We supply servos to a large maker of radio-control sets for model aircraft and boats. They need a standard-size hobby servo: one output that turns to the angle commanded by the receiver and moves a control surface through a pushrod. Their users complain of jerky small corrections near centre, so this one will be sold as the smoother choice. It must drop into existing trays and take existing arms. It works outdoors in damp air, but needn't be waterproof. The price is reopened every year, so money should go only where the user feels it.

| Need | Target or limit |
|---|---|
| Volume | 60,000 a year |
| Works cost | under €12 |
| Stall torque | 0.51 N m at 6 V; 0.38 N m at 4.8 V |
| Speed, unloaded | 333°/s at 6 V |
| Travel | ±90°, with solid stops beyond |
| Pushrod force, 7.5 mm from the axis | 5.2 kg (51 N) at 4.8 V; 68 N at 6 V |
| Lasting load | 0.11 N m |
| Free play at the arm, drive held | 2° at most |
| Mass with lead | 55 g at most |
| Tray opening | 41 x 20.5 mm |
| Height, arm included | 30 mm below the mounting face, 20 mm above |
| Mounting | four rubber mounts on 49 x 10 mm, necks 4.5 mm, for a 2.5 mm plate, slid in from the ends |
| Arm fitting | 25-tooth spline, 5.9 mm, 3.1 mm engaged |
| Pushrod ends | 1.5 mm |
| Command | pulse every 20 ms; 1.52 ms neutral, 0.66 to 2.40 ms over the travel |
| Lead | about 300 mm, three-way plug at 2.54 mm for 0.64 mm pins; 15 N pull |

## Design

**What the tray leaves for a motor**

The tray fixes the width. I draw the body 40.4 x 19.8 mm, which leaves 0.3 mm at each end and 0.35 mm at each side of the opening. With side walls of about 1 mm, there is room for a round motor 17 mm across.

The brief asks for smooth small corrections. An iron-cored motor is cheaper, but its rotor pulls toward its slots, and a weak pulse has to overcome that before anything moves. A coreless motor has no slotted iron core and no such detents. This is where the user feels the money, so I buy a coreless motor of 17 x 17 mm: 12,800 rpm and 3.5 mN m at 6 V. The savings have to come from the rest.

Those two figures nearly fix the gearing. Four spur meshes at about 90% each pass 65% of the torque. Torque needs a ratio of at least 0.51 / (0.0035 x 0.65) = 224. Speed allows at most 12,800 x 6 / 333 = 231. I choose 50/10, 53/10, 32/10 and 27/10, which multiply to 229.

**Folding four meshes into 40 mm**

The centre distances are 9.0, 9.45, 9.45 and 11.1 mm. In one row they add up to 39 mm before any wheel has its radius, so a row doesn't fit. A motor lying along the case would need a right-angle first mesh. I stand the motor upright under a gear deck and fold the train back and forth between two pins.

The first and third gears share a long pin in the middle. The second turns on a short pin almost above the motor, and the output lies 11.1 mm beyond the middle pin. All the axes fit within 20.6 mm.

The short pin can't reach the deck, because the motor's pinion is there. It stands on a hood over the pinion, and the second gear is hollow like a hat to clear that hood. I set the short pin 0.45 mm beyond the motor's axis. The hood and its post can then be cut flat, 0.2 mm clear of the first gear's way down, and still leave about 0.8 mm of wall beside the pin.

**Teeth: nylon or metal**

Metal wheels would survive crashes better, but they cost more and weigh more. At stall the last mesh carries 0.51 / 0.0081 = 63 N on 3.95 mm of module 0.6. That is 27 MPa nominal, and about 56 MPa at the root with the tooth form. Damp glass-filled nylon has roughly 110 MPa. At the lasting load of 0.11 N m the root sees 12 MPa, so creep is a small worry. Moulded PA6-GF30 does for the output, second and third gears. The first is plain PA6: at stall, 10 N on 2 mm of module 0.3 gives about 35 MPa at the root, against roughly 45 when damp. A hot stall is to be tested. The motor pinion is hobbed brass, pressed on.

**Holding the output shaft**

A pushrod pulls with 68 N at the face of the arm, 8 mm above the middle of the upper bearing. The lower bearing's middle is 10 mm below the upper one's. The pushrod alone puts 122 N on the upper bearing and 54 N on the lower. The gear's push of 69 N adds up to 16 and 53 N, so the worst cases are 138 N above and 108 N below.

Above I use a 6 x 10 x 3 ball bearing. A second one below would turn more freely, but a sintered bronze bush is cheaper, and 108 N on 4.93 x 2.25 mm is only 10 MPa. The bush runs on a hollow journal of the deck, and the potentiometer's shaft comes up through it. At the foot of the spline, bending (24 MPa) and torsion (17 MPa) combine to about 38 MPa in the glass-filled nylon, so the output gear and its shaft can be one moulding.

A small acetal plate joins the gear to the potentiometer and slides both ways, so that misalignment doesn't load the wiper. A tab on the output gear meets lugs in the top case at ±100°, 10° beyond the commanded travel.

**Three mouldings and four long screws**

Gears go in from above and electronics from below, so the case has three parts: a top, a middle with the deck, and a flat cover. All are injection moulded in PA6-GF30, since 60,000 a year pays for the moulds. Most of the tall walls have 0.5° of draft. Four 2 x 28 mm screws hold the case together. They reach 5.4 mm into the top case and form their own threads there.

The tabs belong to the top case, so the ball bearing's load reaches the tray without crossing a seam. The bush's smaller load does cross one, through the lips and screws. A sideways pull is the hard case, because the mounts are only 10 mm apart: 68 x 17.4 / 10 / 2 = 59 N at each. Over 4.3 mm to the end wall, that bends 8.8 x 2.5 mm of tab to 28 MPa.

The gear pins are bought needle rollers of 1.5 mm. They are pressed between small ribs in the middle case and steadied in sockets of the top case.

**Board and lead**

One FR4 board lies under motor and potentiometer, and both are soldered straight into it. Its analog amplifier compares the command with a reference pulse set by the potentiometer, and a four-transistor bridge drives the motor. Stall takes 0.8 A and a reversal 1.6 A, against 5 A for the bridge and 3 A for the plug. Without pulses the bridge is off.

A lasting stall would put 0.8 A x 6 V = 4.8 W into a closed plastic case. Over its 59 cm², at 10 W/m²K, that is about 80 K above the air, enough to burn a hand. A timer that started afresh with each stall would let many short ones bring nearly the same heat. So the board keeps a running average of the bridge's current, with a time constant of 5.6 s, and switches the bridge off in short gaps to hold that average to 0.24 A. A stall at 6 V gets there from rest in 5.6 x ln(0.8 / 0.56) = 2 s, and short stalls add up in the same average. What remains, however the stalls are spaced, is 0.24 x 6 = 1.4 W, or about 24 K, and still 0.52 x 0.24 / 0.8 = 0.16 N m for the lasting load of 0.11. The 2 s before the cut bring 9.6 J, which would warm the winding's 2 g of copper by about 12 K. A heating test has to confirm both settings.

Three 26 AWG wires leave low in the end wall through a TPU grommet moulded onto them, so a pull goes into the wall. No wire crosses a moving joint.

**Putting it together**

1. Press both pins into the middle case while an anvil can stand beneath.
2. Press the pinion onto the motor, solder motor, potentiometer and lead to the board, push them in from below as one group, and drive two M1.6 screws from above.
3. Drop in the first gear, the second, the output with its bush and plate, then the third, whose wheel lies over the output wheel. Grease goes on pins, journal and teeth.
4. Fit the ball bearing and the top case.
5. Set neutral at the trimmer under the board, then fit the cover, the four screws, the label, the horn and its screw.

For service, the horn and the four screws come off first. The potentiometer's clips have barbs that slope both ways, so a push on its shaft frees it.

**Check against the brief**

- **Stall torque:** 3.5 mN m x 229 x 0.65 = 0.52 N m at 6 V, and about 0.42 at 4.8 V, for at least 2 s from rest. The margin at 6 V is 2% and rests on the assumed efficiency; to be tested.
- **Speed:** 12,800 / 229 rpm = 335°/s without gear drag, a margin under 1%. Drag of 0.7% of the motor's stall torque uses that up, so a miss is likely: a slightly faster motor must be specified, then tested.
- **Travel:** met, ±90° with stops at ±100°.
- **Pushrod force:** teeth, shaft and tabs hold by the sums above: even doubled for sharp corners, shaft and tabs stay under 110 MPa. Fatigue from repeated stalls is to be tested. The ball bearing's 138 N must be compared with its static rating; to be tested.
- **Lasting load:** teeth are fine, and the current limit leaves 0.16 N m; motor heating is to be tested, in a stall too.
- **Free play:** the last mesh alone gives 0.06 / 8.1 rad = 0.4°. I estimate 1.6° in all; to be tested.
- **Smoothness:** to be tested. 
- **Mass:** about 48 g of the 55, met.
- **Tray:** the body fits. With its lead the servo must be tilted in, lead end first, which I estimate needs 40.8 of the 41 mm; to be tested.
- **Height:** met, 26.6 mm of 30 below the mounting face and 17.9 of 20 above, to the top of the horn screw.
- **Mounts, spline and plug:** met as drawn: 4.5 mm seats on 49 x 10 mm in 2.5 mm tabs, open to the ends; 25 teeth, 5.9 mm across and 3.1 mm long; three ways at 2.54 mm. The moulded spline's fit in existing arms is to be tested.
- **Pushrod ends:** met. Holes of 1.5 mm, the same as the ends, would leave no play to spare, and one moulded slightly small would bind. I allow 0.08 mm either way for the moulding and draw the holes 1.6 mm, so the smallest is 1.52 mm. The play of 0.1 mm is felt near centre as 0.1 / 7.5 rad = 0.8° of lost motion, or 1.4° in the widest hole, on top of the free play at the arm; how it feels is to be tested.
- **Command range:** neutral is set by the trimmer; the range is to be tested.
- **Lead:** about 300 mm, met; the 15 N pull is to be tested.
- **Cost:** not costed, so the €12 isn't shown; parts and moulds have to be quoted. Nylon gears, a single ball bearing, the bush and self-threading screws serve it; the current limit adds a few parts.

Some weak spots stay open. There is no clutch, so a crash can strip teeth. After long work at the lasting load, which draws about 0.17 A, a stall at 6 V has its full torque for only 0.7 s before the current limit cuts in. The buyer must be asked whether both will do; if not, the wheels must be metal or the limit set higher. The motor coasts between pulses. Damp is kept out only by stepped joints, the bearing's shields and the grommet. A damp test must still cover rust on the pins, the board, and the swelling of the nylon wheels, which eats into their backlash. The two finest meshes also need pin seats within 0.1 mm, closer than ordinary moulding, so I have the moulds corrected on trial shots until the seats lie within it. The correction goes into the steel, and the drawn places stay as they are.

design.py (build123d, millimetres) builds the pieces and their assembly, and ends with product, the parts list, where each made piece names the folder of its shop programs. Its other words: bodies: what moves as one, the first standing still; joins: how the copies of a body hold; joints: a tree, each at 0 in the pose drawn; stops: copies that meet at the end of a range; couples: gears, screws, belts and cables; cables: drawn only; order: each copy with the way it comes from, and how far; show: about six seconds of the product at work; stands: false if it is held, hung or bolted down; mounted: what a wall, door or bench holds; yearly: how many are made in a year; spec: the ratings, loads, sizes and flows of such a product; drives: what moves each axis; tools: tool points with their payload; tolerances: datums, sizes and fits that matter, by piece. Part 1 of 2:

FILE: design.py
"""Standard-size analog RC servo with a coreless motor, four spur meshes and one ball bearing."""
import math

from build123d import *


# Case. Its three mouldings share one origin, the middle of the underside.
CASE_L, CASE_W, CASE_H = 40.4, 19.8, 36
CORNER_R = 1
DRAFT = 0.5
SEAM_Z = 23.8
COVER_H = 2
RELIEF_H, COVER_EDGE_R = 1.2, 0.9
WALL, SIDE_WALL, ROOF_WALL = 1, 1.35, 1.1
LIP_T, LIP_H, LIP_PLAY, LIP_GAP = 0.8, 0.7, 0.05, 6.4
SCREW_X, SCREW_Y, POST_R = 7.7, 18, 2.1
CASE_SCREW_D, CASE_SCREW_L, CASE_HEAD_D, CASE_HEAD_H = 2, 28, 3.5, 0.8
SCREW_CLEAR_D, SCREW_PILOT_D, SCREW_PILOT_DEPTH = 2.2, 1.7, 8.4
LEAD_IN, INSIDE_R, EDGE_R, SEAM_CHAMFER = 0.3, 0.3, 0.2, 0.1
SEAT_PLAY = 0.1  # on the diameter or width
CRUSH_R, CRUSH_BITE, CRUSH_RIBS = 0.4, 0.04, 12  # round ribs that take up a seat's play
BEARING_BITE, BEARING_RIBS, PIN_BITE, PIN_RIBS, PIN_RIB_R = 0.025, 6, 0.02, 3, 0.15  # lighter ribs, in the ball bearing and round the gear pins

# Top case
SHOULDER_Z, ARCH_Z, SHOULDER_R = 33, 34.8, 0.5
ROOF_Z, ROOF_W, ROOF_FRONT_Y, ROOF_BACK_Y, ROOF_R = 35.6, 17.3, -13.4, 18.4, 0.7
RAMP_ANGLE, ROOF_SIDE_ANGLE, ROOF_BACK_ANGLE = 55, 5, 12  # from upright
PAD_W, PAD_FRONT_Y, PAD_BACK_Y, PAD_NOTCH_R = 16.8, -0.7, 18.2, 2.6
BOSS_FOOT_D, BOSS_TOP_D, BOSS_H, CROWN_D, CROWN_R, BOSS_Z = 14.6, 12.6, 2, 11.8, 0.3, 38.5
PIP_CIRCLE_R, PIP_D, PIP_H, PIP_STEP, PIPS = 8, 0.6, 0.2, 30, 5
LABEL_W, LABEL_L, LABEL_T, LABEL_R, LABEL_Y, LABEL_MARGIN = 15.8, 10, 0.1, 0.5, -7.3, 0.25
# Standard servo mount: four seats for rubber grommets on 49 x 10
TAB_SPAN, TAB_W, TAB_T, TAB_Z, TAB_R, TAB_ROOT_R = 55, 17.6, 2.5, 26.6, 0.6, 0.8
MOUNT_L, MOUNT_W, MOUNT_D, MOUNT_SLOT = 49, 10, 4.5, 2.8
RIB_W, RIB_L, RIB_H, RIB_NOSE_R = 1.5, 4.4, 1, 0.9

# Gear train, from the motor on: (module, pinion teeth, wheel teeth, profile shift of the pinion, pressure angle, backlash in modules)
MESH_1, MESH_2 = (0.3, 10, 50, 0.4, 20, 0.2), (0.3, 10, 53, 0.4, 20, 0.15)
MESH_3, MESH_4 = (0.45, 10, 32, 0.25, 25, 0.1), (0.6, 10, 27, 0.2, 25, 0.1)
ROOT_ROUND = 0.4  # height of the round root, in modules
OUTPUT_Y = 10.2
MIDDLE_Y = OUTPUT_Y - MESH_4[0] * (MESH_4[1] + MESH_4[2]) / 2
MOTOR_Y = MIDDLE_Y - MESH_1[0] * (MESH_1[1] + MESH_1[2]) / 2
SECOND_Y = MIDDLE_Y - MESH_2[0] * (MESH_2[1] + MESH_2[2]) / 2  # a little beyond the motor, so that gear 1 drops past the short pin's post
TRAVEL, OVERTRAVEL = 90, 10  # commanded each way, and from there to the lugs
DECK_Z, DECK_T, END_FLOAT = 21.8, 1.3, 0.1
GEAR_GAP, OUTPUT_GAP, RIM_GAP = 0.5, 0.35, 0.3  # between wheels that overlap, over the output wheel, and round a wheel
GEAR_FLOAT, FACE_PLAY = 0.2, 0.05  # end float on each pin, and the share of it under each gear
WHEEL_1_W, WHEEL_2_W, WHEEL_3_W, WHEEL_4_W = 1, 2, 2.5, 4.2
PINION_0_W, PINION_2_W, PINION_3_W = 2.4, 3.3, 4.3
PIN_D, LONG_PIN_L, SHORT_PIN_L, PIN_BOSS_D, SHORT_BOSS_D, BORE_CHAMFER = 1.5, 13.8, 9.8, 3.5, 3.2, 0.15
LONG_PIN_Z, SHORT_PIN_Z, PIN_HEADROOM = 20.8, 25, 0.2  # each pin is pressed home in the middle case, and ends short of its socket's roof
PIN_SEAT_PLAY, SOCKET_PLAY, RUN_PLAY = 0.04, 0.01, 0.03  # on the diameter: between the middle case's ribs, in the top case and in the gears
SEAT_ZONE, SOCKET_ZONE, BORE_ZONE = 0.1, 0.11, 0.04  # diameters within which an axis lies: in the middle case, the top case and a gear's teeth
PIN_SEAT_BAND, SOCKET_BAND, PILOT_BAND, SHAFT_BAND = [-0.03, 0.035], [-SOCKET_PLAY, 0.06], [-0.04, 0.04], [-0.04, 0.04]  # under and over the drawn diameters
HOOD_R, HOOD_GAP, HOOD_CEILING_Z, HOOD_POST_R, HOOD_POST_Z, POCKET_R = 3.3, 0.2, 24.3, 1.9, 27.3, 2.25
HAT_IN_R, HAT_OUT_R, HAT_ROOF, HAT_HUB_R = 3.7, 5.1, 1.4, 1.8
WHEEL_1_RECESS, WHEEL_1_RIM_R, WEB_RECESS, WHEEL_3_RIM_R, WHEEL_4_ROOM_R = 0.2, 4, 1.2, 5.2, 8.95
DIMPLE_D, DIMPLE_DEPTH, GEAR_2_GATE_R = 1.6, 0.35, 5  # the gates' stubs lie sunk, off the working faces
GEAR_1_Z = DECK_Z + GEAR_GAP + FACE_PLAY
GEAR_2_Z = GEAR_1_Z + WHEEL_1_W + GEAR_GAP
GEAR_3_Z = GEAR_2_Z + WHEEL_2_W + GEAR_GAP
GEAR_TOP_Z = GEAR_3_Z + PINION_3_W + WHEEL_3_W
PINION_1_W = GEAR_3_Z - FACE_PLAY - GEAR_1_Z - WHEEL_1_W
WHEEL_4_TOP_Z = GEAR_3_Z + PINION_3_W - OUTPUT_GAP

# Output shaft and its bearings
BEARING_BORE, BEARING_D, BEARING_W, BEARING_Z, INNER_RING_D, INNER_RING_RELIEF = 6, 10, 3, 34.5, 7, 0.2  # MR106ZZ
JOURNAL_D, JOURNAL_PLAY, JOURNAL_FOOT_R, JOURNAL_FLAT, OUTPUT_FLOAT = 5, 0.07, 3.4, 2.9, 0.2  # the journal's insert is lapped to size on trial shots
BUSH_D, BUSH_L, BUSH_Z, BUSH_CHAMFER, BUSH_LAND, FLUTE_R = 8, 3, 24.7, 0.15, 0.15, 1.5
JOURNAL_TOP_Z = BUSH_Z + BUSH_L - OUTPUT_FLOAT - END_FLOAT
PLATE_L, PLATE_W, PLATE_T, PLATE_FLOAT, PLATE_RIB_X, SLOT_RIB_Y, PLATE_BITE = 7, 4.6, 1.4, 0.2, 2, 0.9, 0.05
HUB_D, COLLAR_D, OUTPUT_CORE_D = 10.2, 6.6, 4.2  # the collar passes the third wheel's tips
STOP_W, STOP_R, STOP_H, LUG_T, LUG_R = 2.4, 7.2, 2.4, 2, 5.5
SPLINE_TEETH, SPLINE_D, SPLINE_ROOT_D, SPLINE_L, SPLINE_GRIP = 25, 5.9, 5.4, 3.1, 0.02  # Futaba 25T output spline; the horn is a thumb fit on it

# Horn
HORN_D, HORN_T, HORN_TOP_Z, HORN_TURN = 21, 2, 44, -360 / SPLINE_TEETH
HORN_HUB_D, HORN_FLOOR = 9, 0.9
LINK_HOLE_D, LINK_ROW_R, LINK_PITCH = 1.6, 7.5, 3.5  # for pushrod ends of 1.5, which a hole moulded small must still pass
TROUGH_D, TROUGH_DEPTH, RING_D, RING_BORE, RING_H, HORN_RIBS, HORN_RIB_W = 9.2, 0.7, 7.1, 5.9, 0.5, 8, 0.6
HORN_HEAD_D, HORN_HEAD_H = 5.4, 1.6
HORN_SCREW_D, HORN_SCREW_L, HORN_PILOT_D, HORN_CLEAR_D = 2.6, 8, 2.2, 2.8
SHAFT_TOP_Z = HORN_TOP_Z - HORN_T
HORN_Z = SHAFT_TOP_Z - SPLINE_L

# Board, motor and potentiometer
BOARD_W, BOARD_FRONT_Y, BOARD_BACK_Y, BOARD_T, BOARD_Z = 17, -18.6, 17.6, 0.8, 2.5
COVER_LIP_H, CLAMP_PIP_D = 0.4, 0.6
MOTOR_D, MOTOR_L, MOTOR_SHAFT_D, MOTOR_BOSS_D, MOTOR_BOSS_H = 17, 17, 1.5, 5, 1
MOTOR_SCREW_D, MOTOR_SCREW_PITCH, MOTOR_SCREW_L, MOTOR_SCREW_X, MOTOR_CLEAR_D = 1.6, 0.35, 4, 5.2, 1.8
MOTOR_HEAD_D, MOTOR_HEAD_H, MOTOR_SEAT_W, MOTOR_SEAT_D, WELL_D = 3.2, 1.3, 4, 8, 17.3
CAN_WALL, CAN_FRONT, TUBE_D, TUBE_L, CAP_T, CAP_PROUD, CAP_BOSS_D = 0.7, 2, 4, 12.2, 1.2, 0.3, 4  # the cap keeps the steel can off the board
MAGNET_D, MAGNET_L, CUP_BORE, CUP_D, CUP_L, COMMUTATOR_D, COMMUTATOR_L, ROTOR_HUB_Z = 13.2, 9, 13.8, 15, 10.9, 3, 1.8, -13.5
TERMINAL_X, TERMINAL_W, TERMINAL_T, TERMINAL_L, TERMINAL_HOLE_D = 6, 1.2, 0.3, 1.4, 1.5
PINION_PRESS, PILOT_PLAY = 0.02, 0.04  # the pilot round the motor's boss sets the first mesh
MOTOR_Z = BOARD_Z + BOARD_T + MOTOR_L
PINION_Z = MOTOR_Z + MOTOR_BOSS_H + 2 * END_FLOAT
POT_W, POT_H, POT_BUSH_D, POT_BUSH_H, POT_SHAFT_D, POT_FLATS = 11, 5.5, 4.6, 1.5, 3, 1.6
POT_LEG_Y, POT_PITCH, LEG_W, LEG_T, LEG_TAIL_W, LEG_HOLE_D = -4.5, 2.5, 1.6, 0.4, 0.8, 1.1
CLIP_W, CLIP_T, CLIP_BARB, CLIP_RELEASE, CLIP_NOSE, CLIP_WINDOW, CLIP_PLAY = 3, 0.8, 0.35, 0.2, 1.6, 1.4, 0.05
FENCE_L, FENCE_H, BULKHEAD_T, LEDGE_Y, LEDGE_OUT = 8, 2.5, 1.2, 13.5, 1
BULKHEAD_Y = MOTOR_Y + (WELL_D + BULKHEAD_T) / 2 + END_FLOAT
POT_Z = DECK_Z - DECK_T
BARB_Z = POT_Z - POT_H - CLIP_PLAY
POT_SHAFT_TOP_Z = BUSH_Z + BUSH_L + PLATE_T + 1

# Lead, grommet and plug
WIRE_D, WIRE_PITCH = 1.2, 1.25
LEAD_Z, LEAD_PAD_Y, LEAD_PAD_PITCH, WIRE_HOLE_D = 3.9, 11.4, 2, 0.8
NOTCH_W, NOTCH_TOP_Z, FLANGE_T, FLANGE_OUT, NOSE_L, NOSE_H = 5.6, 5.2, 1, 0.8, 2, 3  # low, so that the case tilts into the standard 41 x 20.5 tray
GROOVE_W, GROMMET_Y = 1.1, 20.07  # the end wall at the notch
NECK_SQUEEZE, OUTER_FLANGE_UP = 0.1, 0.3
PLUG_W, PLUG_L, PLUG_H, PLUG_PITCH = 7.8, 13.2, 2.5, 2.54  # Futaba J plug for 0.64 square pins
KEY_W, KEY_T, KEY_L, GRIP_W, GRIP_L = 1.4, 0.6, 8.2, 1.6, 1.4
WINDOW_Y, WINDOW_L, LATCH_W, LATCH_L, PIN_HOLE_W, FUNNEL_W = 4.4, 3.5, 1.5, 2, 0.8, 1.2
CONTACT_W, CONTACT_Y, CONTACT_BOX_L, CONTACT_L = 1.8, 1, 4.8, 11
COIL_X, COIL_Y, COIL_R, COIL_TOP_Z, COIL_QUARTERS = -18, 36, 13, 6.5, 10
LEAD_SIDE_X, LEAD_FORK_Y = -12.3, -19
PLUG_AT, PLUG_TURN = (-12.7, -43, 0), -5

UP = (Align.CENTER, Align.CENTER, Align.MIN)
DOWN = (Align.CENTER, Align.CENTER, Align.MAX)
CORNERS = [(sx * SCREW_X, sy * SCREW_Y) for sx in (1, -1) for sy in (1, -1)]


def level(z):
    return Plane.XY.offset(z)


def lean(height, angle=DRAFT):
    """How far a face at that angle moves sideways over a height."""
    return height * math.tan(math.radians(angle))


def polar(r, angle):
    return r * math.cos(math.radians(angle)), r * math.sin(math.radians(angle))


def extrude_drafted(amount, angle=DRAFT, outline=None, mode=Mode.ADD):
    """Extrudes a level sketch up or down; its walls lean in by the draft angle."""
    blocks = []
    for block in extrude(outline, amount=amount, dir=(0, 0, 1), mode=Mode.PRIVATE).solids():
        foot = block.faces().sort_by(Axis.Z)[0 if amount > 0 else -1]
        walls = [wall for wall in block.faces() if abs(wall.normal_at().Z) < 0.5]
        blocks.append(block.draft(walls, Plane(foot.center(), z_dir=(0, 0, amount)), angle))
    return add(blocks, mode=mode)


def circles_at(builder, z):
    """The whole circles at a height, smallest first."""
    return builder.edges().filter_by(GeomType.CIRCLE).filter_by(lambda edge: edge.is_closed and abs(edge.center().Z - z) < 1e-4).sort_by(SortBy.RADIUS)


def tip_radius(module, teeth, shift):
    return module * (teeth / 2 + 1 + shift)


def gear_outline(module, teeth, shift, pressure_angle, backlash, phase):
    """Involute spur teeth, 2.25 modules deep, with round roots; one is centred at the angle phase."""
    alpha = math.radians(pressure_angle)
    base_r, tip_r = module * teeth / 2 * math.cos(alpha), tip_radius(module, teeth, shift)
    root_r = tip_r - 2.25 * module
    foot_r = root_r + ROOT_ROUND * module
    half_at_base = (math.pi / 2 + 2 * shift * math.tan(alpha) - backlash) / teeth + math.tan(alpha) - alpha
    first, last = (math.sqrt(max((r / base_r) ** 2 - 1, 0)) for r in (foot_r, tip_r))
    rolls = [first + (last - first) * math.sqrt(k / 4) for k in range(5)]
    flank = [(base_r * math.hypot(1, t), math.degrees(half_at_base - t + math.atan(t))) for t in rolls]
    if foot_r < base_r:
        flank = [(foot_r, flank[0][1]), *flank]
    step, edges = 360 / teeth, []
    for k in range(teeth):
        mid = phase + k * step
        rising = [Vector(polar(r, mid - half)) for r, half in flank]
        falling = [Vector(polar(r, mid + half)) for r, half in reversed(flank)]
        edges += [
            Edge.make_spline(rising),
            Edge.make_three_point_arc(rising[-1], polar(tip_r, mid), falling[0]),
            Edge.make_spline(falling),
            Edge.make_three_point_arc(falling[-1], polar(root_r, mid + step / 2), polar(foot_r, mid + step - flank[0][1])),
        ]
    return Face(Wire(edges))


def pinion_outline(mesh, toward):
    """The pinion of a mesh, with a tooth toward its wheel."""
    module, teeth, _, shift, pressure_angle, _ = mesh
    return gear_outline(module, teeth, shift, pressure_angle, 0, toward)


def wheel_outline(mesh, toward):
    """The wheel of a mesh, with a gap toward its pinion."""
    module, _, teeth, shift, pressure_angle, backlash = mesh
    return gear_outline(module, teeth, -shift, pressure_angle, backlash, toward + 180 / teeth)


def wheel_radius(mesh):
    module, _, teeth, shift, *_ = mesh
    return tip_radius(module, teeth, -shift)


def pin_bore(bottom, top):
    """A gear's reamed bore, with a lead-in at the end that goes onto the pin."""
    r = (PIN_D + RUN_PLAY) / 2
    with BuildPart(mode=Mode.PRIVATE) as bore:
        with BuildSketch(Plane.XZ):
            Polygon((0, bottom), (r + LEAD_IN, bottom), (r, bottom + LEAD_IN), (r, top - BORE_CHAMFER), (r + BORE_CHAMFER, top), (0, top), align=None)
        revolve(axis=Axis.Z)
    return bore.part


def spline_points(grip=0):
    step = 360 / SPLINE_TEETH
    tooth = [(SPLINE_ROOT_D, -0.4), (SPLINE_D, -0.1), (SPLINE_D, 0.1), (SPLINE_ROOT_D, 0.4)]
    return [polar((d - grip) / 2, 90 + (k + share) * step) for k in range(SPLINE_TEETH) for d, share in tooth]


def room_outline(width, length, post_r):
    """The plan of a room in the case, with a screw post in each corner."""
    with BuildSketch(mode=Mode.PRIVATE) as plan:
        Rectangle(width, length)
        with Locations(*[(x + math.copysign(POST_R, x), y + math.copysign(POST_R, y)) for x, y in CORNERS]):
            RectangleRounded(2 * (POST_R + post_r), 2 * (POST_R + post_r), post_r, mode=Mode.SUBTRACT)
    return plan.sketch


def lip_outline(width, length):
    """Four straight lips inside a wall, which stop short of the screw posts."""
    with BuildSketch(mode=Mode.PRIVATE) as plan:
        with GridLocations(width - 2 * LIP_PLAY - LIP_T, 0, 2, 1):
            Rectangle(LIP_T, 2 * (SCREW_Y - POST_R - LEAD_IN))
        with GridLocations(0, length - 2 * LIP_PLAY - LIP_T, 1, 2):
            Rectangle(2 * (SCREW_X - POST_R - LEAD_IN), LIP_T)
    return plan.sketch


def arch(drop=0):
    """All that lies under the arched shoulder, lowered by drop."""
    reach = CASE_L / 2 + 1
    end_z = ARCH_Z - (ARCH_Z - SHOULDER_Z) * (2 * reach / CASE_L) ** 2
    with BuildPart(mode=Mode.PRIVATE) as under:
        with BuildSketch(Plane.YZ):
            with BuildLine():
                ThreePointArc((-reach, end_z - drop), (0, ARCH_Z - drop), (reach, end_z - drop))
                Polyline((reach, end_z - drop), (reach, 0), (-reach, 0), (-reach, end_z - drop))
            make_face()
        extrude(amount=CASE_W, both=True)
    return under.part


def roof(wall=0):
    """The raised roof with its ramp; with a wall, the room under it."""
    foot_z, top_z = SHOULDER_Z - 0.2 - wall, ROOF_Z - wall
    with BuildPart(mode=Mode.PRIVATE) as block:
        for z in (foot_z, top_z):
            front = ROOF_FRONT_Y - lean(ROOF_Z - z, RAMP_ANGLE) + wall / math.cos(math.radians(RAMP_ANGLE))
            back = ROOF_BACK_Y + lean(ROOF_Z - z, ROOF_BACK_ANGLE) - wall
            with BuildSketch(level(z)):
                with Locations((0, (front + back) / 2)):
                    RectangleRounded(ROOF_W + 2 * lean(ROOF_Z - z, ROOF_SIDE_ANGLE) - 2 * wall, back - front, ROOF_R)
        loft(ruled=True)
    return block.part


def make_top_case():
    ceiling_z, lug_z, tab_top = ROOF_Z - ROOF_WALL, WHEEL_4_TOP_Z + OUTPUT_GAP, TAB_Z + TAB_T
    with BuildPart() as room:  # gear room
        extrude_drafted(ceiling_z - SEAM_Z, outline=level(SEAM_Z) * room_outline(CASE_W - 2 * WALL, CASE_L - 2 * WALL, POST_R))
        add(arch(ROOF_WALL) + roof(ROOF_WALL), mode=Mode.INTERSECT)
        with BuildSketch(level(lug_z)):  # walls and posts give way to the output wheel
            with Locations((0, OUTPUT_Y)):
                Circle(WHEEL_4_ROOM_R)
        extrude_drafted(SEAM_Z - lug_z, -DRAFT)
    with BuildPart() as case:
        # Body, widest at the tabs, under an arched shoulder
        with BuildSketch(level(TAB_Z)) as plan:
            RectangleRounded(CASE_W, CASE_L, CORNER_R)
        extrude_drafted(CASE_H - TAB_Z)
        add(arch(), mode=Mode.INTERSECT)
        fillet(case.faces().sort_by(Axis.Z)[-1].edges(), SHOULDER_R)
        extrude(level(TAB_Z) * plan.sketch_local, amount=SEAM_Z - TAB_Z)
        chamfer(case.faces().sort_by(Axis.Z)[0].edges(), SEAM_CHAMFER)
        # Roof, label recess, pad, output boss and its travel marks
        add(roof())
        fillet(case.faces().sort_by(Axis.Z)[-1].edges(), EDGE_R)
        with BuildSketch(level(ROOF_Z)):
            with Locations((0, LABEL_Y)):
                RectangleRounded(LABEL_W + 2 * LABEL_MARGIN, LABEL_L + 2 * LABEL_MARGIN, ROOF_R)
        extrude(amount=-LABEL_T, mode=Mode.SUBTRACT)
        with BuildSketch(level(CASE_H)):
            with Locations((0, (PAD_FRONT_Y + PAD_BACK_Y) / 2)):
                RectangleRounded(PAD_W, PAD_BACK_Y - PAD_FRONT_Y, ROOF_R)
            with Locations((0, MIDDLE_Y)):
                Circle(PAD_NOTCH_R, mode=Mode.SUBTRACT)
        extrude(amount=ROOF_Z - CASE_H - 0.2)
        with Locations((0, OUTPUT_Y, CASE_H)):
            Cone(BOSS_FOOT_D / 2, BOSS_TOP_D / 2, BOSS_H, align=UP)
            Cylinder(CROWN_D / 2, BOSS_Z - CASE_H, align=UP)
            for side in (0, 180):
                with PolarLocations(PIP_CIRCLE_R, PIPS, side - PIP_STEP * (PIPS - 1) / 2, PIP_STEP * PIPS):
                    Cone(PIP_D / 2, PIP_D / 4, PIP_H, align=UP)
        fillet(case.faces().sort_by(Axis.Z)[-1].edges(), CROWN_R)
        # Forked tabs, blended into the end walls, and their round-nosed ribs
        with BuildSketch(level(TAB_Z)):
            RectangleRounded(TAB_W, TAB_SPAN, TAB_R)
            with GridLocations(MOUNT_W, MOUNT_L, 2, 2):
                Circle(MOUNT_D / 2, mode=Mode.SUBTRACT)
            with GridLocations(MOUNT_W, TAB_SPAN, 2, 2):
                Rectangle(MOUNT_SLOT, TAB_SPAN - MOUNT_L, mode=Mode.SUBTRACT)
        extrude_drafted(TAB_T)
        tab_edges = case.edges().filter_by(Axis.X).filter_by_position(Axis.Z, tab_top - 0.01, tab_top + 0.01)
        fillet(tab_edges.sort_by(SortBy.LENGTH)[-2:], TAB_ROOT_R)
        with BuildSketch(Plane.YZ):
            with Locations((0, tab_top)):
                RectangleRounded(CASE_L + 2 * RIB_L, 2 * RIB_H, RIB_NOSE_R)
        rib = extrude(amount=RIB_W / 2, both=True, mode=Mode.PRIVATE).solid()
        add(rib.fillet(EDGE_R, rib.edges() - rib.edges().filter_by(Axis.X)))
        add(room.part, mode=Mode.SUBTRACT)
        # Bearing seat, with a shoulder for the outer ring only
        with BuildSketch(Plane.XZ.offset(-OUTPUT_Y)):
            seat_r, seat_z = BEARING_D / 2, BEARING_Z + BEARING_W
            Polygon((0, ceiling_z), (seat_r + LEAD_IN, ceiling_z), (seat_r, ceiling_z + LEAD_IN), (seat_r, seat_z), (seat_r - 0.6, seat_z), (seat_r - 0.6, seat_z + INNER_RING_RELIEF),
                    (BEARING_BORE / 2 + 0.2, seat_z + INNER_RING_RELIEF), (BEARING_BORE / 2 + 0.2, BOSS_Z), (0, BOSS_Z), align=None)
        revolve(axis=Axis((0, OUTPUT_Y, 0), (0, 0, 1)), mode=Mode.SUBTRACT)
        # Thrust bosses with snug sockets for the gear pins
        long_pin = (MIDDLE_Y, PIN_BOSS_D, GEAR_TOP_Z - WEB_RECESS + GEAR_FLOAT - 2 * FACE_PLAY, LONG_PIN_Z + LONG_PIN_L)
        short_pin = (SECOND_Y, SHORT_BOSS_D, GEAR_TOP_Z + GEAR_FLOAT - FACE_PLAY, SHORT_PIN_Z + SHORT_PIN_L)
        socket_r = (PIN_D + SOCKET_PLAY) / 2
        for y, boss_d, boss_z, pin_top in (long_pin, short_pin):
            with Locations((0, y, boss_z)):
                Cone(boss_d / 2, boss_d / 2 + 0.1, ceiling_z - boss_z, align=UP)
                Cylinder(socket_r, pin_top + PIN_HEADROOM - boss_z, align=UP, mode=Mode.SUBTRACT)
                Cone(socket_r + LEAD_IN, socket_r, LEAD_IN, align=UP, mode=Mode.SUBTRACT)
        # Lugs that stop the output beyond its commanded travel
        for side in (1, -1):
            with BuildSketch(level(lug_z)):
                with Locations(Location((0, OUTPUT_Y), -side * OVERTRAVEL)), Locations((side * (LUG_R + CASE_W / 4), -(STOP_W + LUG_T) / 2)):
                    Rectangle(CASE_W / 2, LUG_T)
                Rectangle(CASE_W - WALL, CASE_L, mode=Mode.INTERSECT)
            lug = extrude_drafted(ceiling_z - lug_z + 0.1, -DRAFT, mode=Mode.PRIVATE)
            add(lug & (arch(ROOF_WALL / 2) + roof(ROOF_WALL / 2)))
        # Pilot holes for the case screws
        with Locations(*[(x, y, SEAM_Z) for x, y in CORNERS]):
            Cone(SCREW_PILOT_D / 2 + lean(SCREW_PILOT_DEPTH) / 2, SCREW_PILOT_D / 2 - lean(SCREW_PILOT_DEPTH) / 2, SCREW_PILOT_DEPTH, align=UP, mode=Mode.SUBTRACT)
            Cone(CASE_SCREW_D / 2 + 0.1, SCREW_PILOT_D / 2, LEAD_IN, align=UP, mode=Mode.SUBTRACT)
    return case.part


def pinion_pocket():
    """The motor's pilot hole in the deck, and the room for its pinion under the hood."""
    r, pilot_z = (MOTOR_BOSS_D + PILOT_PLAY) / 2, MOTOR_Z + MOTOR_BOSS_H + 0.1
    with BuildPart(mode=Mode.PRIVATE) as pocket:
        with BuildSketch(Plane.XZ.offset(-MOTOR_Y)):
            Polygon((0, MOTOR_Z), (r + LEAD_IN, MOTOR_Z), (r, MOTOR_Z + LEAD_IN), (r, pilot_z), (POCKET_R, HOOD_CEILING_Z), (0, HOOD_CEILING_Z), align=None)
        revolve(axis=Axis((0, MOTOR_Y, 0), (0, 0, 1)))
    return pocket.part


def pot_clips():
    """Two clips under the deck. Their barbs slope both ways, so that a push on the potentiometer's shaft frees it."""
    x, tip_z = (POT_W + SEAT_PLAY) / 2, BARB_Z - CLIP_RELEASE
    with BuildPart(mode=Mode.PRIVATE) as clips:
        with BuildSketch(Plane.XZ.offset(-OUTPUT_Y)):
            Polygon((x, POT_Z), (x, BARB_Z), (x - CLIP_BARB, tip_z), (x - CLIP_BARB, tip_z - 0.3), (x + 0.1, BARB_Z - CLIP_NOSE), (x + CLIP_T, BARB_Z - CLIP_NOSE), (x + CLIP_T + 0.1, POT_Z), align=None)
            mirror(about=Plane.YZ)
        extrude(amount=CLIP_W / 2, both=True)
        with BuildSketch(level(POT_Z)):
            with Locations((0, OUTPUT_Y)):
                Rectangle(CASE_W, CLIP_W)
        extrude_drafted(BARB_Z - CLIP_NOSE - POT_Z, mode=Mode.INTERSECT)
    return clips.part


def clip_windows():
    """The windows in the deck over the barbs of the potentiometer's clips, down to the barbs."""
    x, tip_z = (POT_W + SEAT_PLAY) / 2, BARB_Z - CLIP_RELEASE
    with BuildPart(mode=Mode.PRIVATE) as windows:
        with BuildSketch(Plane.XZ.offset(-OUTPUT_Y)):
            spread = lean(DECK_Z - BARB_Z)
            Polygon((x + spread, DECK_Z), (x - CLIP_WINDOW - spread, DECK_Z), (x - CLIP_WINDOW, tip_z), (x - CLIP_BARB, tip_z), (x, BARB_Z), align=None)
            mirror(about=Plane.YZ)
        extrude(amount=CLIP_W, both=True)
        with BuildSketch(level(tip_z)):
            with Locations((0, OUTPUT_Y)):
                Rectangle(CASE_W, CLIP_W + 0.4)
        extrude_drafted(DECK_Z - tip_z, -DRAFT, mode=Mode.INTERSECT)
    return windows.part


def make_middle_case():
    under_z, ledge_z = DECK_Z - DECK_T, BOARD_Z + BOARD_T
    room_w, room_l = CASE_W - 2 * SIDE_WALL, CASE_L - 2 * SIDE_WALL
    spread = lean(under_z - COVER_H)
    with BuildPart() as room:  # room for motor, sensor and board
        extrude_drafted(under_z - COVER_H, outline=level(COVER_H) * room_outline(room_w + 2 * spread, room_l + 2 * spread, POST_R - spread))
        fillet(room.faces().sort_by(Axis.Z)[-1].edges(), INSIDE_R)
    with BuildPart() as case:
        # Shell, widest at the upper seam
        with BuildSketch(level(SEAM_Z)):
            RectangleRounded(CASE_W, CASE_L, CORNER_R)
        extrude_drafted(COVER_H - SEAM_Z)
        add(room.part, mode=Mode.SUBTRACT)
        # Sunk gear deck, and the lips that locate the top case; both give way to the second wheel
        inset = 2 * (WALL + LIP_PLAY + LIP_T)
        with BuildSketch(level(DECK_Z)):
            add(room_outline(CASE_W - inset, CASE_L - inset, POST_R))
            with Locations((0, SECOND_Y)):
                Circle(wheel_radius(MESH_2) + RIM_GAP)
        extrude(amount=SEAM_Z - DECK_Z, mode=Mode.SUBTRACT)
        with BuildSketch(level(SEAM_Z)):
            add(lip_outline(CASE_W - 2 * WALL, CASE_L - 2 * WALL))
            with Locations((0, SECOND_Y)):
                Rectangle(CASE_W, LIP_GAP, mode=Mode.SUBTRACT)
                Rectangle(LIP_GAP, CASE_W, mode=Mode.SUBTRACT)
        extrude_drafted(LIP_H, 5)
        # Motor well: bulkhead and seat; ledges for the board
        with BuildSketch(level(under_z)):
            with Locations((0, BULKHEAD_Y)):
                Rectangle(CASE_W - WALL - 0.2, BULKHEAD_T)
            with Locations((0, LEDGE_Y)), GridLocations(room_w + 2 * spread - LEDGE_OUT + 0.4, 0, 2, 1):
                Rectangle(LEDGE_OUT + 0.8, BULKHEAD_T)
        extrude_drafted(ledge_z - under_z)
        with BuildSketch(level(under_z)):
            with Locations((0, MOTOR_Y)):
                SlotCenterToCenter(2 * MOTOR_SCREW_X, MOTOR_SEAT_W)
                Circle(MOTOR_SEAT_D / 2)
            with Locations((0, MIDDLE_Y)):  # floor of the long pin's socket
                Circle(PIN_BOSS_D / 2)
        extrude(amount=MOTOR_Z - under_z)
        with Locations((0, MOTOR_Y, COVER_H)):
            Cone(WELL_D / 2 + lean(MOTOR_Z - COVER_H), WELL_D / 2, MOTOR_Z - COVER_H, align=UP, mode=Mode.SUBTRACT)
        # Hood over the pinion, with the post of the short pin; both stand clear of the first wheel's way down
        hood_face = Plane.XZ.offset(wheel_radius(MESH_1) + HOOD_GAP - MIDDLE_Y)
        for radius, top in ((HOOD_R, SHORT_PIN_Z), (HOOD_POST_R, HOOD_POST_Z)):
            with BuildSketch(level(DECK_Z)):
                with Locations((0, SECOND_Y)):
                    Circle(radius)
                split(bisect_by=hood_face)
            extrude_drafted(top - DECK_Z)
        add(pinion_pocket(), mode=Mode.SUBTRACT)
        with Locations((0, MOTOR_Y, DECK_Z)), GridLocations(2 * MOTOR_SCREW_X, 0, 2, 1):
            Cylinder(MOTOR_CLEAR_D / 2, DECK_Z - MOTOR_Z, align=DOWN, mode=Mode.SUBTRACT)
        # Thrust boss of gear 1, and the ribbed press seats of both pins
        thrust_z, seat_r = GEAR_1_Z + WHEEL_1_RECESS - FACE_PLAY, PIN_D / 2 - PIN_BITE
        with Locations((0, MIDDLE_Y, DECK_Z)):
            Cylinder(PIN_BOSS_D / 2, thrust_z - DECK_Z, align=UP)
        for y, top, floor in ((MIDDLE_Y, thrust_z, LONG_PIN_Z), (SECOND_Y, HOOD_POST_Z, SHORT_PIN_Z)):
            with BuildSketch(level(floor)):
                with Locations((0, y)):
                    Circle((PIN_D + PIN_SEAT_PLAY) / 2)
                    with PolarLocations(seat_r + PIN_RIB_R, PIN_RIBS, -90):
                        Circle(PIN_RIB_R, mode=Mode.SUBTRACT)
            extrude(amount=top - floor, mode=Mode.SUBTRACT)
            with Locations((0, y, top)):
                Cone(seat_r, seat_r + BORE_CHAMFER, LEAD_IN, align=DOWN, mode=Mode.SUBTRACT)
        # Hollow journal for the output's bush; a flat on its foot lets gear 1 pass
        with BuildSketch(level(DECK_Z)):
            with Locations((0, OUTPUT_Y)):
                Circle(JOURNAL_FOOT_R)
            split(bisect_by=Plane.XZ.offset(JOURNAL_FLAT - OUTPUT_Y), keep=Keep.BOTTOM)
        extrude_drafted(BUSH_Z - OUTPUT_FLOAT - DECK_Z, 1)
        with Locations((0, OUTPUT_Y, DECK_Z)):
            Cylinder((JOURNAL_D - JOURNAL_PLAY) / 2, JOURNAL_TOP_Z - DECK_Z, align=UP)
        chamfer(circles_at(case, JOURNAL_TOP_Z), LEAD_IN)
        with BuildSketch(Plane.XZ.offset(-OUTPUT_Y)):
            r, step_z = (POT_BUSH_D + SEAT_PLAY) / 2, POT_Z + POT_BUSH_H + 0.1
            Polygon((0, POT_Z), (r + LEAD_IN, POT_Z), (r, POT_Z + LEAD_IN), (r, step_z - 0.5), (POT_SHAFT_D / 2 + 0.2, step_z + 0.3), (POT_SHAFT_D / 2 + 0.12, BUSH_Z + BUSH_L), (0, BUSH_Z + BUSH_L), align=None)
        revolve(axis=Axis((0, OUTPUT_Y, 0), (0, 0, 1)), mode=Mode.SUBTRACT)
        # Two ribbed fences square the potentiometer, and two clips hold it up
        with BuildSketch(level(under_z)):
            with Locations((0, OUTPUT_Y)):
                with GridLocations(0, POT_W + 2 * SEAT_PLAY + WALL, 1, 2):
                    Rectangle(FENCE_L, WALL)
                with GridLocations(FENCE_L - 4 * CRUSH_R, POT_W + 2 * (CRUSH_R - CRUSH_BITE), 2, 2):
                    Circle(CRUSH_R)
        extrude_drafted(-FENCE_H, 1)
        add(pot_clips())
        add(clip_windows(), mode=Mode.SUBTRACT)
        # Screw holes and the grommet's notch
        with Locations(*[(x, y, COVER_H) for x, y in CORNERS]):
            Cone(SCREW_CLEAR_D / 2, SCREW_CLEAR_D / 2 + lean(SEAM_Z - COVER_H), SEAM_Z - COVER_H, align=UP, mode=Mode.SUBTRACT)
        with BuildSketch(Plane.XZ.offset(-CASE_L / 2)):
            add(notch_outline())
        extrude(amount=SIDE_WALL + 0.1, mode=Mode.SUBTRACT)
    return case.part


def notch_outline(wider=0, higher=0):
    """The grommet's notch in the end wall, seen along the case."""
    half = NOTCH_W / 2 + wider
    foot = half + lean(NOTCH_TOP_Z - COVER_H, 1)
    with BuildSketch(mode=Mode.PRIVATE) as notch:
        Polygon((-foot, COVER_H), (foot, COVER_H), (half, NOTCH_TOP_Z + higher), (-half, NOTCH_TOP_Z + higher), align=None)
        fillet(notch.vertices().group_by(Axis.Y)[-1], 0.8 + higher)
    return notch.sketch


def make_bottom_cover():
    narrower = 2 * lean(SEAM_Z - COVER_H)
    room_w, room_l = (size - 2 * SIDE_WALL + 2 * lean(DECK_Z - DECK_T - COVER_H) for size in (CASE_W, CASE_L))
    with BuildPart() as cover:
        with BuildSketch(level(COVER_H)):
            RectangleRounded(CASE_W - narrower, CASE_L - narrower, CORNER_R - narrower / 2)
        extrude_drafted(-COVER_H, 1)
        fillet(cover.faces().sort_by(Axis.Z)[0].edges(), COVER_EDGE_R)
        # Corner reliefs for the screw heads
        with BuildSketch():
            with GridLocations(2 * (SCREW_X + POST_R), 2 * (SCREW_Y + POST_R), 2, 2):
                RectangleRounded(4 * POST_R, 4 * POST_R, POST_R)
        extrude_drafted(RELIEF_H, 2, mode=Mode.SUBTRACT)
        with Locations(*CORNERS):
            Cylinder(SCREW_CLEAR_D / 2, COVER_H, align=UP, mode=Mode.SUBTRACT)
        # Room for the board's underside; the lips locate the cover
        inset = 2 * (LIP_PLAY + LIP_T)
        extrude(level(WALL) * room_outline(room_w - inset, room_l - inset, POST_R + WALL), amount=COVER_H - WALL, mode=Mode.SUBTRACT)
        fillet(cover.faces().filter_by(Plane.XY).sort_by(Axis.Z)[1].edges(), INSIDE_R)
        with BuildSketch(level(COVER_H)):
            add(lip_outline(room_w, room_l))
            with Locations((0, room_l / 2)):
                Rectangle(2 * SCREW_X, 4 * LIP_T, mode=Mode.SUBTRACT)
        extrude_drafted(COVER_LIP_H, 5)
        # Four crush pips on the lips clamp the board against the bulkhead and the ledges
        lip_top = COVER_H + COVER_LIP_H
        with Locations((0, BULKHEAD_Y, lip_top), (0, LEDGE_Y, lip_top)), GridLocations(room_w - 2 * LIP_PLAY - LIP_T, 0, 2, 1):
            Cone(CLAMP_PIP_D / 2, CLAMP_PIP_D / 3, BOARD_Z + CRUSH_BITE - lip_top, align=UP)
    return cover.part


def make_label():
    """Blank self-adhesive foil."""
    with BuildPart() as label:
        with BuildSketch():
            RectangleRounded(LABEL_W, LABEL_L, LABEL_R)
        extrude(amount=LABEL_T)
    return label.part


def make_pinion():
    with BuildPart() as pinion:
        extrude(pinion_outline(MESH_1, 0), amount=PINION_0_W)
        Cylinder((MOTOR_SHAFT_D - PINION_PRESS) / 2, PINION_0_W, align=UP, mode=Mode.SUBTRACT)
    return pinion.part


def make_gear_1():
    with BuildPart() as gear:
        extrude(wheel_outline(MESH_1, -90), amount=WHEEL_1_W)
        extrude(level(WHEEL_1_W) * pinion_outline(MESH_2, -90), amount=PINION_1_W)
        Cone(WHEEL_1_RIM_R, WHEEL_1_RIM_R - WHEEL_1_RECESS, WHEEL_1_RECESS, align=UP, mode=Mode.SUBTRACT)
        add(pin_bore(WHEEL_1_RECESS, WHEEL_1_W + PINION_1_W), mode=Mode.SUBTRACT)
    return gear.part


def make_gear_2():  # hat-shaped, to clear the hood; a hub inside carries its bore down to the post
    height, hub_z = GEAR_TOP_Z - GEAR_2_Z, HOOD_POST_Z + FACE_PLAY - GEAR_2_Z
    crown = height - PINION_2_W
    inside = crown - HAT_ROOF
    with BuildPart() as gear:
        extrude(wheel_outline(MESH_2, 90), amount=WHEEL_2_W)
        with Locations((0, 0, WHEEL_2_W)):
            Cone(HAT_OUT_R, HAT_OUT_R - 0.1, crown - WHEEL_2_W, align=UP)
        fillet(gear.faces().sort_by(Axis.Z)[-1].edges(), INSIDE_R)
        extrude(level(crown) * pinion_outline(MESH_3, 90), amount=PINION_2_W)
        Cone(HAT_IN_R, HAT_IN_R - 0.2, inside, align=UP, mode=Mode.SUBTRACT)
        with Locations((0, 0, hub_z)):
            Cone(HAT_HUB_R - 0.1, HAT_HUB_R, inside - hub_z, align=UP)
        fillet([*circles_at(gear, inside), *circles_at(gear, WHEEL_2_W)], INSIDE_R)
        add(pin_bore(hub_z, height), mode=Mode.SUBTRACT)
        with Locations((GEAR_2_GATE_R, 0)):  # dimple for the gate
            Cone(DIMPLE_D / 2, DIMPLE_D / 2 - 0.1, DIMPLE_DEPTH, align=UP, mode=Mode.SUBTRACT)
    return gear.part


def make_gear_3():
    height = PINION_3_W + WHEEL_3_W
    with BuildPart() as gear:
        extrude(pinion_outline(MESH_4, 90), amount=PINION_3_W)
        extrude(level(PINION_3_W) * wheel_outline(MESH_3, -90), amount=WHEEL_3_W)
        with Locations((0, 0, height)):
            Cone(WHEEL_3_RIM_R - 0.2, WHEEL_3_RIM_R, WEB_RECESS, align=DOWN, mode=Mode.SUBTRACT)
        fillet(circles_at(gear, height - WEB_RECESS), INSIDE_R)
        add(pin_bore(0, height - WEB_RECESS), mode=Mode.SUBTRACT)
    return gear.part


def plate_outline(play_across=0, play_along=0):
    with BuildSketch(mode=Mode.PRIVATE) as plan:
        Circle((PLATE_L + play_along) / 2)
        Rectangle(2 * PLATE_L, PLATE_W + play_across, mode=Mode.INTERSECT)
    return plan.sketch


def make_output_gear():  # its origin is at the underside of the bush
    wheel_top, shoulder, spline_z, top = (z - BUSH_Z for z in (WHEEL_4_TOP_Z, BEARING_Z, HORN_Z, SHAFT_TOP_Z))
    wheel_z, pilot_depth = wheel_top - WHEEL_4_W, HORN_SCREW_L - HORN_FLOOR + 0.8
    journal_r = BEARING_BORE / 2 - CRUSH_BITE / 2
    with BuildPart() as gear:
        extrude(level(wheel_z) * wheel_outline(MESH_4, -90), amount=WHEEL_4_W)
        # Hub, collar and ribbed bearing journal
        with BuildSketch(Plane.XZ):
            Polygon((0, END_FLOAT), (HUB_D / 2 - 0.1, END_FLOAT), (HUB_D / 2, wheel_z), (HUB_D / 2, wheel_top), (COLLAR_D / 2 + lean(shoulder - wheel_top), wheel_top), (COLLAR_D / 2, shoulder), (journal_r, shoulder),
                    (journal_r, shoulder + BEARING_W), (SPLINE_D / 2 + 0.01, spline_z), (0, spline_z), align=None)
        revolve(axis=Axis.Z)
        fillet([circles_at(gear, wheel_z)[0], circles_at(gear, wheel_top)[0]], INSIDE_R)
        with BuildSketch(level(shoulder)):
            with PolarLocations(BEARING_BORE / 2 + BEARING_BITE - CRUSH_R, BEARING_RIBS):
                Circle(CRUSH_R)
        extrude(amount=BEARING_W - LEAD_IN)
        with BuildSketch(level(spline_z)):
            Polygon(*spline_points(), align=None)
        extrude(amount=SPLINE_L)
        with BuildSketch(Plane.XZ):
            Polygon((SPLINE_D / 2 - LEAD_IN, top), (SPLINE_D / 2 + 0.1, top - LEAD_IN - 0.1), (SPLINE_D / 2 + 0.1, top), align=None)
        revolve(axis=Axis.Z, mode=Mode.SUBTRACT)
        # Stop tab
        with BuildSketch(level(wheel_top)):
            Rectangle(STOP_W, STOP_R, align=(Align.CENTER, Align.MIN))
        extrude_drafted(STOP_H)
        # Ribbed seat of the bush, pocket of the drive plate, room for the sensor's shaft
        with BuildSketch():
            Circle(BUSH_D / 2 - CRUSH_BITE)
            with PolarLocations(BUSH_D / 2 + SEAT_PLAY - FLUTE_R, CRUSH_RIBS):
                Circle(FLUTE_R)
        extrude(amount=BUSH_L, mode=Mode.SUBTRACT)
        Cone(BUSH_D / 2 + LEAD_IN, BUSH_D / 2 - 0.1, LEAD_IN + 0.1, align=UP, mode=Mode.SUBTRACT)
        extrude(level(BUSH_L) * plate_outline(SEAT_PLAY, 2 * PLATE_FLOAT), amount=PLATE_T + END_FLOAT, mode=Mode.SUBTRACT)
        with Locations((0, 0, BUSH_L)):
            Cone(OUTPUT_CORE_D / 2, OUTPUT_CORE_D / 2 - 0.2, top - pilot_depth - 1.2 - BUSH_L, align=UP, mode=Mode.SUBTRACT)
        # Pilot hole for the horn screw
        with Locations((0, 0, top)):
            Cone(HORN_PILOT_D / 2 - lean(pilot_depth), HORN_PILOT_D / 2, pilot_depth, align=DOWN, mode=Mode.SUBTRACT)
            Cone(HORN_PILOT_D / 2 - 0.05, HORN_SCREW_D / 2 + 0.05, LEAD_IN, align=DOWN, mode=Mode.SUBTRACT)
        # A notch in the spline's end marks neutral, and keeps the gate's stub below the horn's seat
        with Locations((0, 0, top)):
            Box(DIMPLE_D, SPLINE_D, DIMPLE_DEPTH, align=(Align.CENTER, Align.MIN, Align.MAX), mode=Mode.SUBTRACT)
    return gear.part


def make_bush():
    with BuildPart() as bush:
        with BuildSketch(Plane.XZ):  # each chamfer ends in a land, for the punches
            inner, outer, step = JOURNAL_D / 2, BUSH_D / 2, BUSH_LAND + BUSH_CHAMFER
            end = [(inner, BUSH_CHAMFER), (inner + BUSH_LAND, BUSH_CHAMFER), (inner + step, 0), (outer - step, 0), (outer - BUSH_LAND, BUSH_CHAMFER), (outer, BUSH_CHAMFER)]
            Polygon(*end, *[(r, BUSH_L - z) for r, z in reversed(end)], align=None)
        revolve(axis=Axis.Z)
    return bush.part


def make_drive_plate():  # it slides along its flats, and the sensor's shaft across them; ribs take out the lost motion
    with BuildPart() as plate:
        extrude(plate_outline(), amount=PLATE_T)
        with BuildSketch():
            Circle(POT_SHAFT_D / 2 + PLATE_FLOAT)
            Rectangle(POT_FLATS + SEAT_PLAY, PLATE_W, mode=Mode.INTERSECT)
        extrude(amount=PLATE_T, mode=Mode.SUBTRACT)
        chamfer(plate.faces().sort_by(Axis.Z)[0].inner_wires()[0].edges(), 0.2)
        with BuildSketch(level(PLATE_T)):
            with GridLocations(2 * PLATE_RIB_X, PLATE_W + SEAT_PLAY - 2 * (CRUSH_R - PLATE_BITE), 2, 2):
                Circle(CRUSH_R)
            with GridLocations(POT_FLATS + 2 * (CRUSH_R - PLATE_BITE), 2 * SLOT_RIB_Y, 2, 2):
                Circle(CRUSH_R)
        extrude(amount=LEAD_IN - PLATE_T)
    return plate.part


def make_horn():
    top = SPLINE_L + HORN_T
    with BuildPart() as horn:
        with BuildSketch(Plane.XZ):
            Polygon((0, 0), (HORN_HUB_D / 2 - 0.1, 0), (HORN_HUB_D / 2, SPLINE_L), (HORN_D / 2, SPLINE_L), (HORN_D / 2 - lean(HORN_T, 1), top), (TROUGH_D / 2, top),
                    (TROUGH_D / 2 - 0.05, top - TROUGH_DEPTH), (RING_D / 2 + 0.05, top - TROUGH_DEPTH), (RING_D / 2, top + RING_H), (0, top + RING_H), align=None)
        revolve(axis=Axis.Z)
        fillet(circles_at(horn, top)[-1], EDGE_R)
        fillet(circles_at(horn, SPLINE_L)[0], 2 * INSIDE_R)
        # Ribs from the ring down to the disc
        for k in range(HORN_RIBS):
            with BuildSketch(Plane.XZ.rotated((0, 0, k * 360 / HORN_RIBS))):
                Polygon((RING_D / 2 - 0.1, top - TROUGH_DEPTH), (TROUGH_D / 2 + 0.05, top - TROUGH_DEPTH), (TROUGH_D / 2 + 0.05, top - 0.02), (RING_D / 2 - 0.1, top + RING_H - 0.02), align=None)
            extrude(amount=HORN_RIB_W / 2, both=True)
        # Four rows of three holes for the pushrods
        with PolarLocations(LINK_ROW_R, 4), GridLocations(0, LINK_PITCH, 1, 3):
            Cylinder(LINK_HOLE_D / 2, top, align=UP, mode=Mode.SUBTRACT)
        with Locations((0, 0, SPLINE_L + HORN_FLOOR)):
            Cylinder(RING_BORE / 2, HORN_T, align=UP, mode=Mode.SUBTRACT)
        Cylinder(HORN_CLEAR_D / 2, top, align=UP, mode=Mode.SUBTRACT)
        # Socket for the Futaba 25T spline
        with BuildSketch():
            Polygon(*spline_points(SPLINE_GRIP), align=None)
        extrude(amount=SPLINE_L, mode=Mode.SUBTRACT)
        Cone(SPLINE_D / 2 + 0.15, SPLINE_ROOT_D / 2 - 0.05, 0.45, align=UP, mode=Mode.SUBTRACT)
    return horn.part


def lead_section():
    """The three-wire ribbon, seen along the case."""
    with BuildSketch(mode=Mode.PRIVATE) as ribbon:
        with Locations((0, LEAD_Z)):
            SlotCenterToCenter(2 * WIRE_PITCH, WIRE_D)
    return ribbon.sketch


def make_grommet():  # moulded onto the lead, so that its flanges take a pull; its origin is under the outer face of the end wall
    with BuildPart() as grommet:
        with BuildSketch(Plane.XZ):
            add(notch_outline(NECK_SQUEEZE, NECK_SQUEEZE))
        extrude(amount=GROOVE_W)
        for face, higher in ((Plane.XZ.offset(-FLANGE_T), OUTER_FLANGE_UP), (Plane.XZ.offset(GROOVE_W), FLANGE_OUT)):
            with BuildSketch(face):
                add(notch_outline(FLANGE_OUT, higher))
            extrude(amount=FLANGE_T)
        with BuildSketch(Plane.XZ.offset(-FLANGE_T)):
            with Locations((0, LEAD_Z)):
                SlotCenterToCenter(2 * WIRE_PITCH, NOSE_H)
        extrude(amount=-NOSE_L, taper=2)
        with BuildSketch(Plane.XZ):
            add(lead_section())
        extrude(amount=FLANGE_T + NOSE_L, both=True, mode=Mode.SUBTRACT)
    return grommet.part


def board_corners():
    """The board's outline, notched for the screw posts."""
    x, y = SCREW_X - POST_R - LEAD_IN, SCREW_Y - POST_R - LEAD_IN
    right = [(x, BOARD_FRONT_Y), (x, -y), (BOARD_W / 2, -y), (BOARD_W / 2, y), (x, y), (x, BOARD_BACK_Y)]
    return right + [(-u, v) for u, v in reversed(right)]

def make_board():
    with BuildPart() as board:
        with BuildSketch() as plan:
            Polygon(*board_corners(), align=None)
            fillet(plan.vertices(), 0.5)
            with Locations((0, MOTOR_Y)):
                Circle(CAP_BOSS_D / 2 + 0.1, mode=Mode.SUBTRACT)
                with GridLocations(2 * TERMINAL_X, 0, 2, 1):
                    Circle(TERMINAL_HOLE_D / 2, mode=Mode.SUBTRACT)
            for y, pitch, hole_d in ((LEAD_PAD_Y, LEAD_PAD_PITCH, WIRE_HOLE_D), (OUTPUT_Y + POT_LEG_Y, POT_PITCH, LEG_HOLE_D)):
                with Locations((0, y)), GridLocations(pitch, 0, 3, 1):
                    Circle(hole_d / 2, mode=Mode.SUBTRACT)
        extrude(amount=BOARD_T)
    return board.part


# Bought parts. The motor's parts have their origin in the middle of its front face.


def make_motor_can():
    with BuildPart() as can:
        Cylinder(MOTOR_D / 2, MOTOR_L - CAP_PROUD, align=DOWN)
        fillet(can.faces().sort_by(Axis.Z)[-1].edges(), 0.6)
        with Locations((0, 0, -CAN_FRONT)):
            Cylinder(MOTOR_D / 2 - CAN_WALL, MOTOR_L, align=DOWN, mode=Mode.SUBTRACT)
        Cylinder(MOTOR_BOSS_D / 2, MOTOR_BOSS_H, align=UP)
        Cylinder(TUBE_D / 2, TUBE_L, align=DOWN)
        Cylinder(MOTOR_SHAFT_D / 2 + 0.02, 2 * TUBE_L, mode=Mode.SUBTRACT)
        with Locations((0, 0, -CAN_FRONT)):  # relief between the two sleeve bearings
            Cylinder(TUBE_D / 2 - 0.5, TUBE_L - 2 * CAN_FRONT, align=DOWN, mode=Mode.SUBTRACT)
        with GridLocations(2 * MOTOR_SCREW_X, 0, 2, 1):
            Cylinder(MOTOR_SCREW_D / 2, CAN_FRONT, align=DOWN, mode=Mode.SUBTRACT)
    return can.part


def make_motor_magnet():
    with BuildPart() as magnet:
        with BuildSketch(level(-TUBE_L)):
            Circle(MAGNET_D / 2)
            Circle(TUBE_D / 2, mode=Mode.SUBTRACT)
        extrude(amount=MAGNET_L)
    return magnet.part


def make_motor_rotor():  # shaft, hub and commutator; the shaft's rear end lies open, for an anvil while the pinion is pressed on
    with BuildPart() as rotor:
        with Locations((0, 0, BOARD_Z - MOTOR_Z)):
            Cylinder(MOTOR_SHAFT_D / 2, PINION_Z + PINION_0_W - BOARD_Z, align=UP)
        chamfer(rotor.edges().filter_by(GeomType.CIRCLE), 0.2)
        with Locations((0, 0, ROTOR_HUB_Z)):
            Cylinder(CUP_BORE / 2, 1, align=UP)
            Cylinder(COMMUTATOR_D / 2, COMMUTATOR_L, align=DOWN)
    return rotor.part


def make_motor_winding():
    with BuildPart() as cup:
        with BuildSketch(level(ROTOR_HUB_Z)):
            Circle(CUP_D / 2)
            Circle(CUP_BORE / 2, mode=Mode.SUBTRACT)
        extrude(amount=CUP_L)
    return cup.part


def make_motor_cap():
    with BuildPart() as cap:
        with Locations((0, 0, -MOTOR_L)):
            Cylinder(MOTOR_D / 2 - CAN_WALL, CAP_T, align=UP)
            Cylinder(CAP_BOSS_D / 2, BOARD_T, align=DOWN)
            Cylinder(MOTOR_SHAFT_D / 2 + 0.1, 2 * CAP_T, mode=Mode.SUBTRACT)
            with GridLocations(2 * TERMINAL_X, 0, 2, 1):
                Box(TERMINAL_T, TERMINAL_W, CAP_T, align=UP, mode=Mode.SUBTRACT)
    return cap.part


def make_motor_brush():  # terminal and brush leaf
    leaf_z, leaf_y = CAP_T - MOTOR_L + 0.8, COMMUTATOR_D / 2 + 0.02
    with BuildPart() as brush:
        with Locations((TERMINAL_X, 0, -MOTOR_L - TERMINAL_L)):
            Box(TERMINAL_T, TERMINAL_W, leaf_z + MOTOR_L + TERMINAL_L, align=UP)
        with BuildSketch(level(leaf_z)):
            with Locations((TERMINAL_X, -TERMINAL_W / 2)):
                Rectangle(TERMINAL_T, TERMINAL_W / 2 + leaf_y, align=(Align.CENTER, Align.MIN))
            with Locations((TERMINAL_X + TERMINAL_T / 2, leaf_y)):
                Rectangle(TERMINAL_X + 1, 0.2, align=(Align.MAX, Align.MIN))
        extrude(amount=1)
    return brush.part


def make_pot_body():  # its origin is in the middle of its mounting face
    with BuildPart() as pot:
        with BuildSketch():
            RectangleRounded(POT_W, POT_W, 1)
        extrude(amount=-POT_H)
        Cylinder(POT_BUSH_D / 2, POT_BUSH_H, align=UP)
        chamfer(pot.faces().sort_by(Axis.Z)[-1].edges(), 0.5)
        with Locations((0, 0, 1 - POT_H)):
            Cylinder(POT_SHAFT_D / 2 + 0.03, POT_H + POT_BUSH_H, align=UP, mode=Mode.SUBTRACT)
        with Locations((0, 0, -POT_H / 2)):  # room for the wiper
            Cylinder(POT_W / 2 - 1, 2, mode=Mode.SUBTRACT)
        with Locations((0, POT_LEG_Y, BOARD_Z + BOARD_T - POT_Z)), GridLocations(POT_PITCH, 0, 3, 1):  # legs, with shoulders that stand on the board
            Box(LEG_W, LEG_T, POT_Z - POT_H - BOARD_Z - BOARD_T, align=UP)
            Box(LEG_TAIL_W, LEG_T, TERMINAL_L, align=DOWN)
    return pot.part


def make_pot_shaft():  # with its wiper disc
    top, flat_z = POT_SHAFT_TOP_Z - POT_Z, JOURNAL_TOP_Z - POT_Z
    with BuildPart() as shaft:
        with Locations((0, 0, 1.1 - POT_H)):
            Cylinder(POT_SHAFT_D / 2, top + POT_H - 1.1, align=UP)
        with Locations((0, 0, -POT_H / 2)):
            Cylinder(POT_W / 2 - 1.3, 1.8)
        with Locations((0, 0, flat_z)), GridLocations(POT_FLATS + POT_SHAFT_D, 0, 2, 1):
            Box(POT_SHAFT_D, 2 * POT_SHAFT_D, top, align=UP, mode=Mode.SUBTRACT)
        chamfer(shaft.faces().sort_by(Axis.Z)[-1].edges(), LEAD_IN)
    return shaft.part


def make_bearing_ring(bore, outside):
    with BuildPart() as ring:
        Cylinder(outside / 2, BEARING_W, align=UP)
        Cylinder(bore / 2, BEARING_W, align=UP, mode=Mode.SUBTRACT)
        chamfer(ring.edges().filter_by(GeomType.CIRCLE), 0.1)
    return ring.part


def make_bearing_inner():
    return make_bearing_ring(BEARING_BORE, INNER_RING_D)


def make_bearing_outer():
    with BuildPart() as ring:
        add(make_bearing_ring(BEARING_D - 1.4, BEARING_D))
        with BuildSketch(level(0.2)):
            Circle(BEARING_D / 2 - 0.5)
            Circle(INNER_RING_D / 2 + 0.03, mode=Mode.SUBTRACT)
        extrude(amount=BEARING_W - 0.4)
    return ring.part


def make_pin(length):
    with BuildPart() as pin:
        Cylinder(PIN_D / 2, length, align=UP)
        chamfer(pin.edges().filter_by(GeomType.CIRCLE), BORE_CHAMFER)
    return pin.part


def make_screw(d, length, head_d, head_h):
    """A cross-recessed screw with a domed head; its origin is under the head."""
    rim_h, arm, depth = 0.45 * head_h, 0.25 * head_d, 0.75 * head_h
    with BuildPart() as screw:
        with BuildSketch(Plane.XZ):
            with BuildLine():
                Polyline((0, head_h), (0, -length), (0.35 * d, -length), (d / 2, 0.2 * d - length), (d / 2, 0), (head_d / 2, 0), (head_d / 2, rim_h))
                TangentArc((0, head_h), (head_d / 2, rim_h), tangent=(1, 0))
            make_face()
        revolve(axis=Axis.Z)
        for plane in (Plane.XZ, Plane.YZ):
            with BuildSketch(plane):
                Polygon((-arm, head_h), (-arm / 3, head_h - depth), (arm / 3, head_h - depth), (arm, head_h), align=None)
            extrude(amount=0.055 * head_d, both=True, mode=Mode.SUBTRACT)
    return screw.part
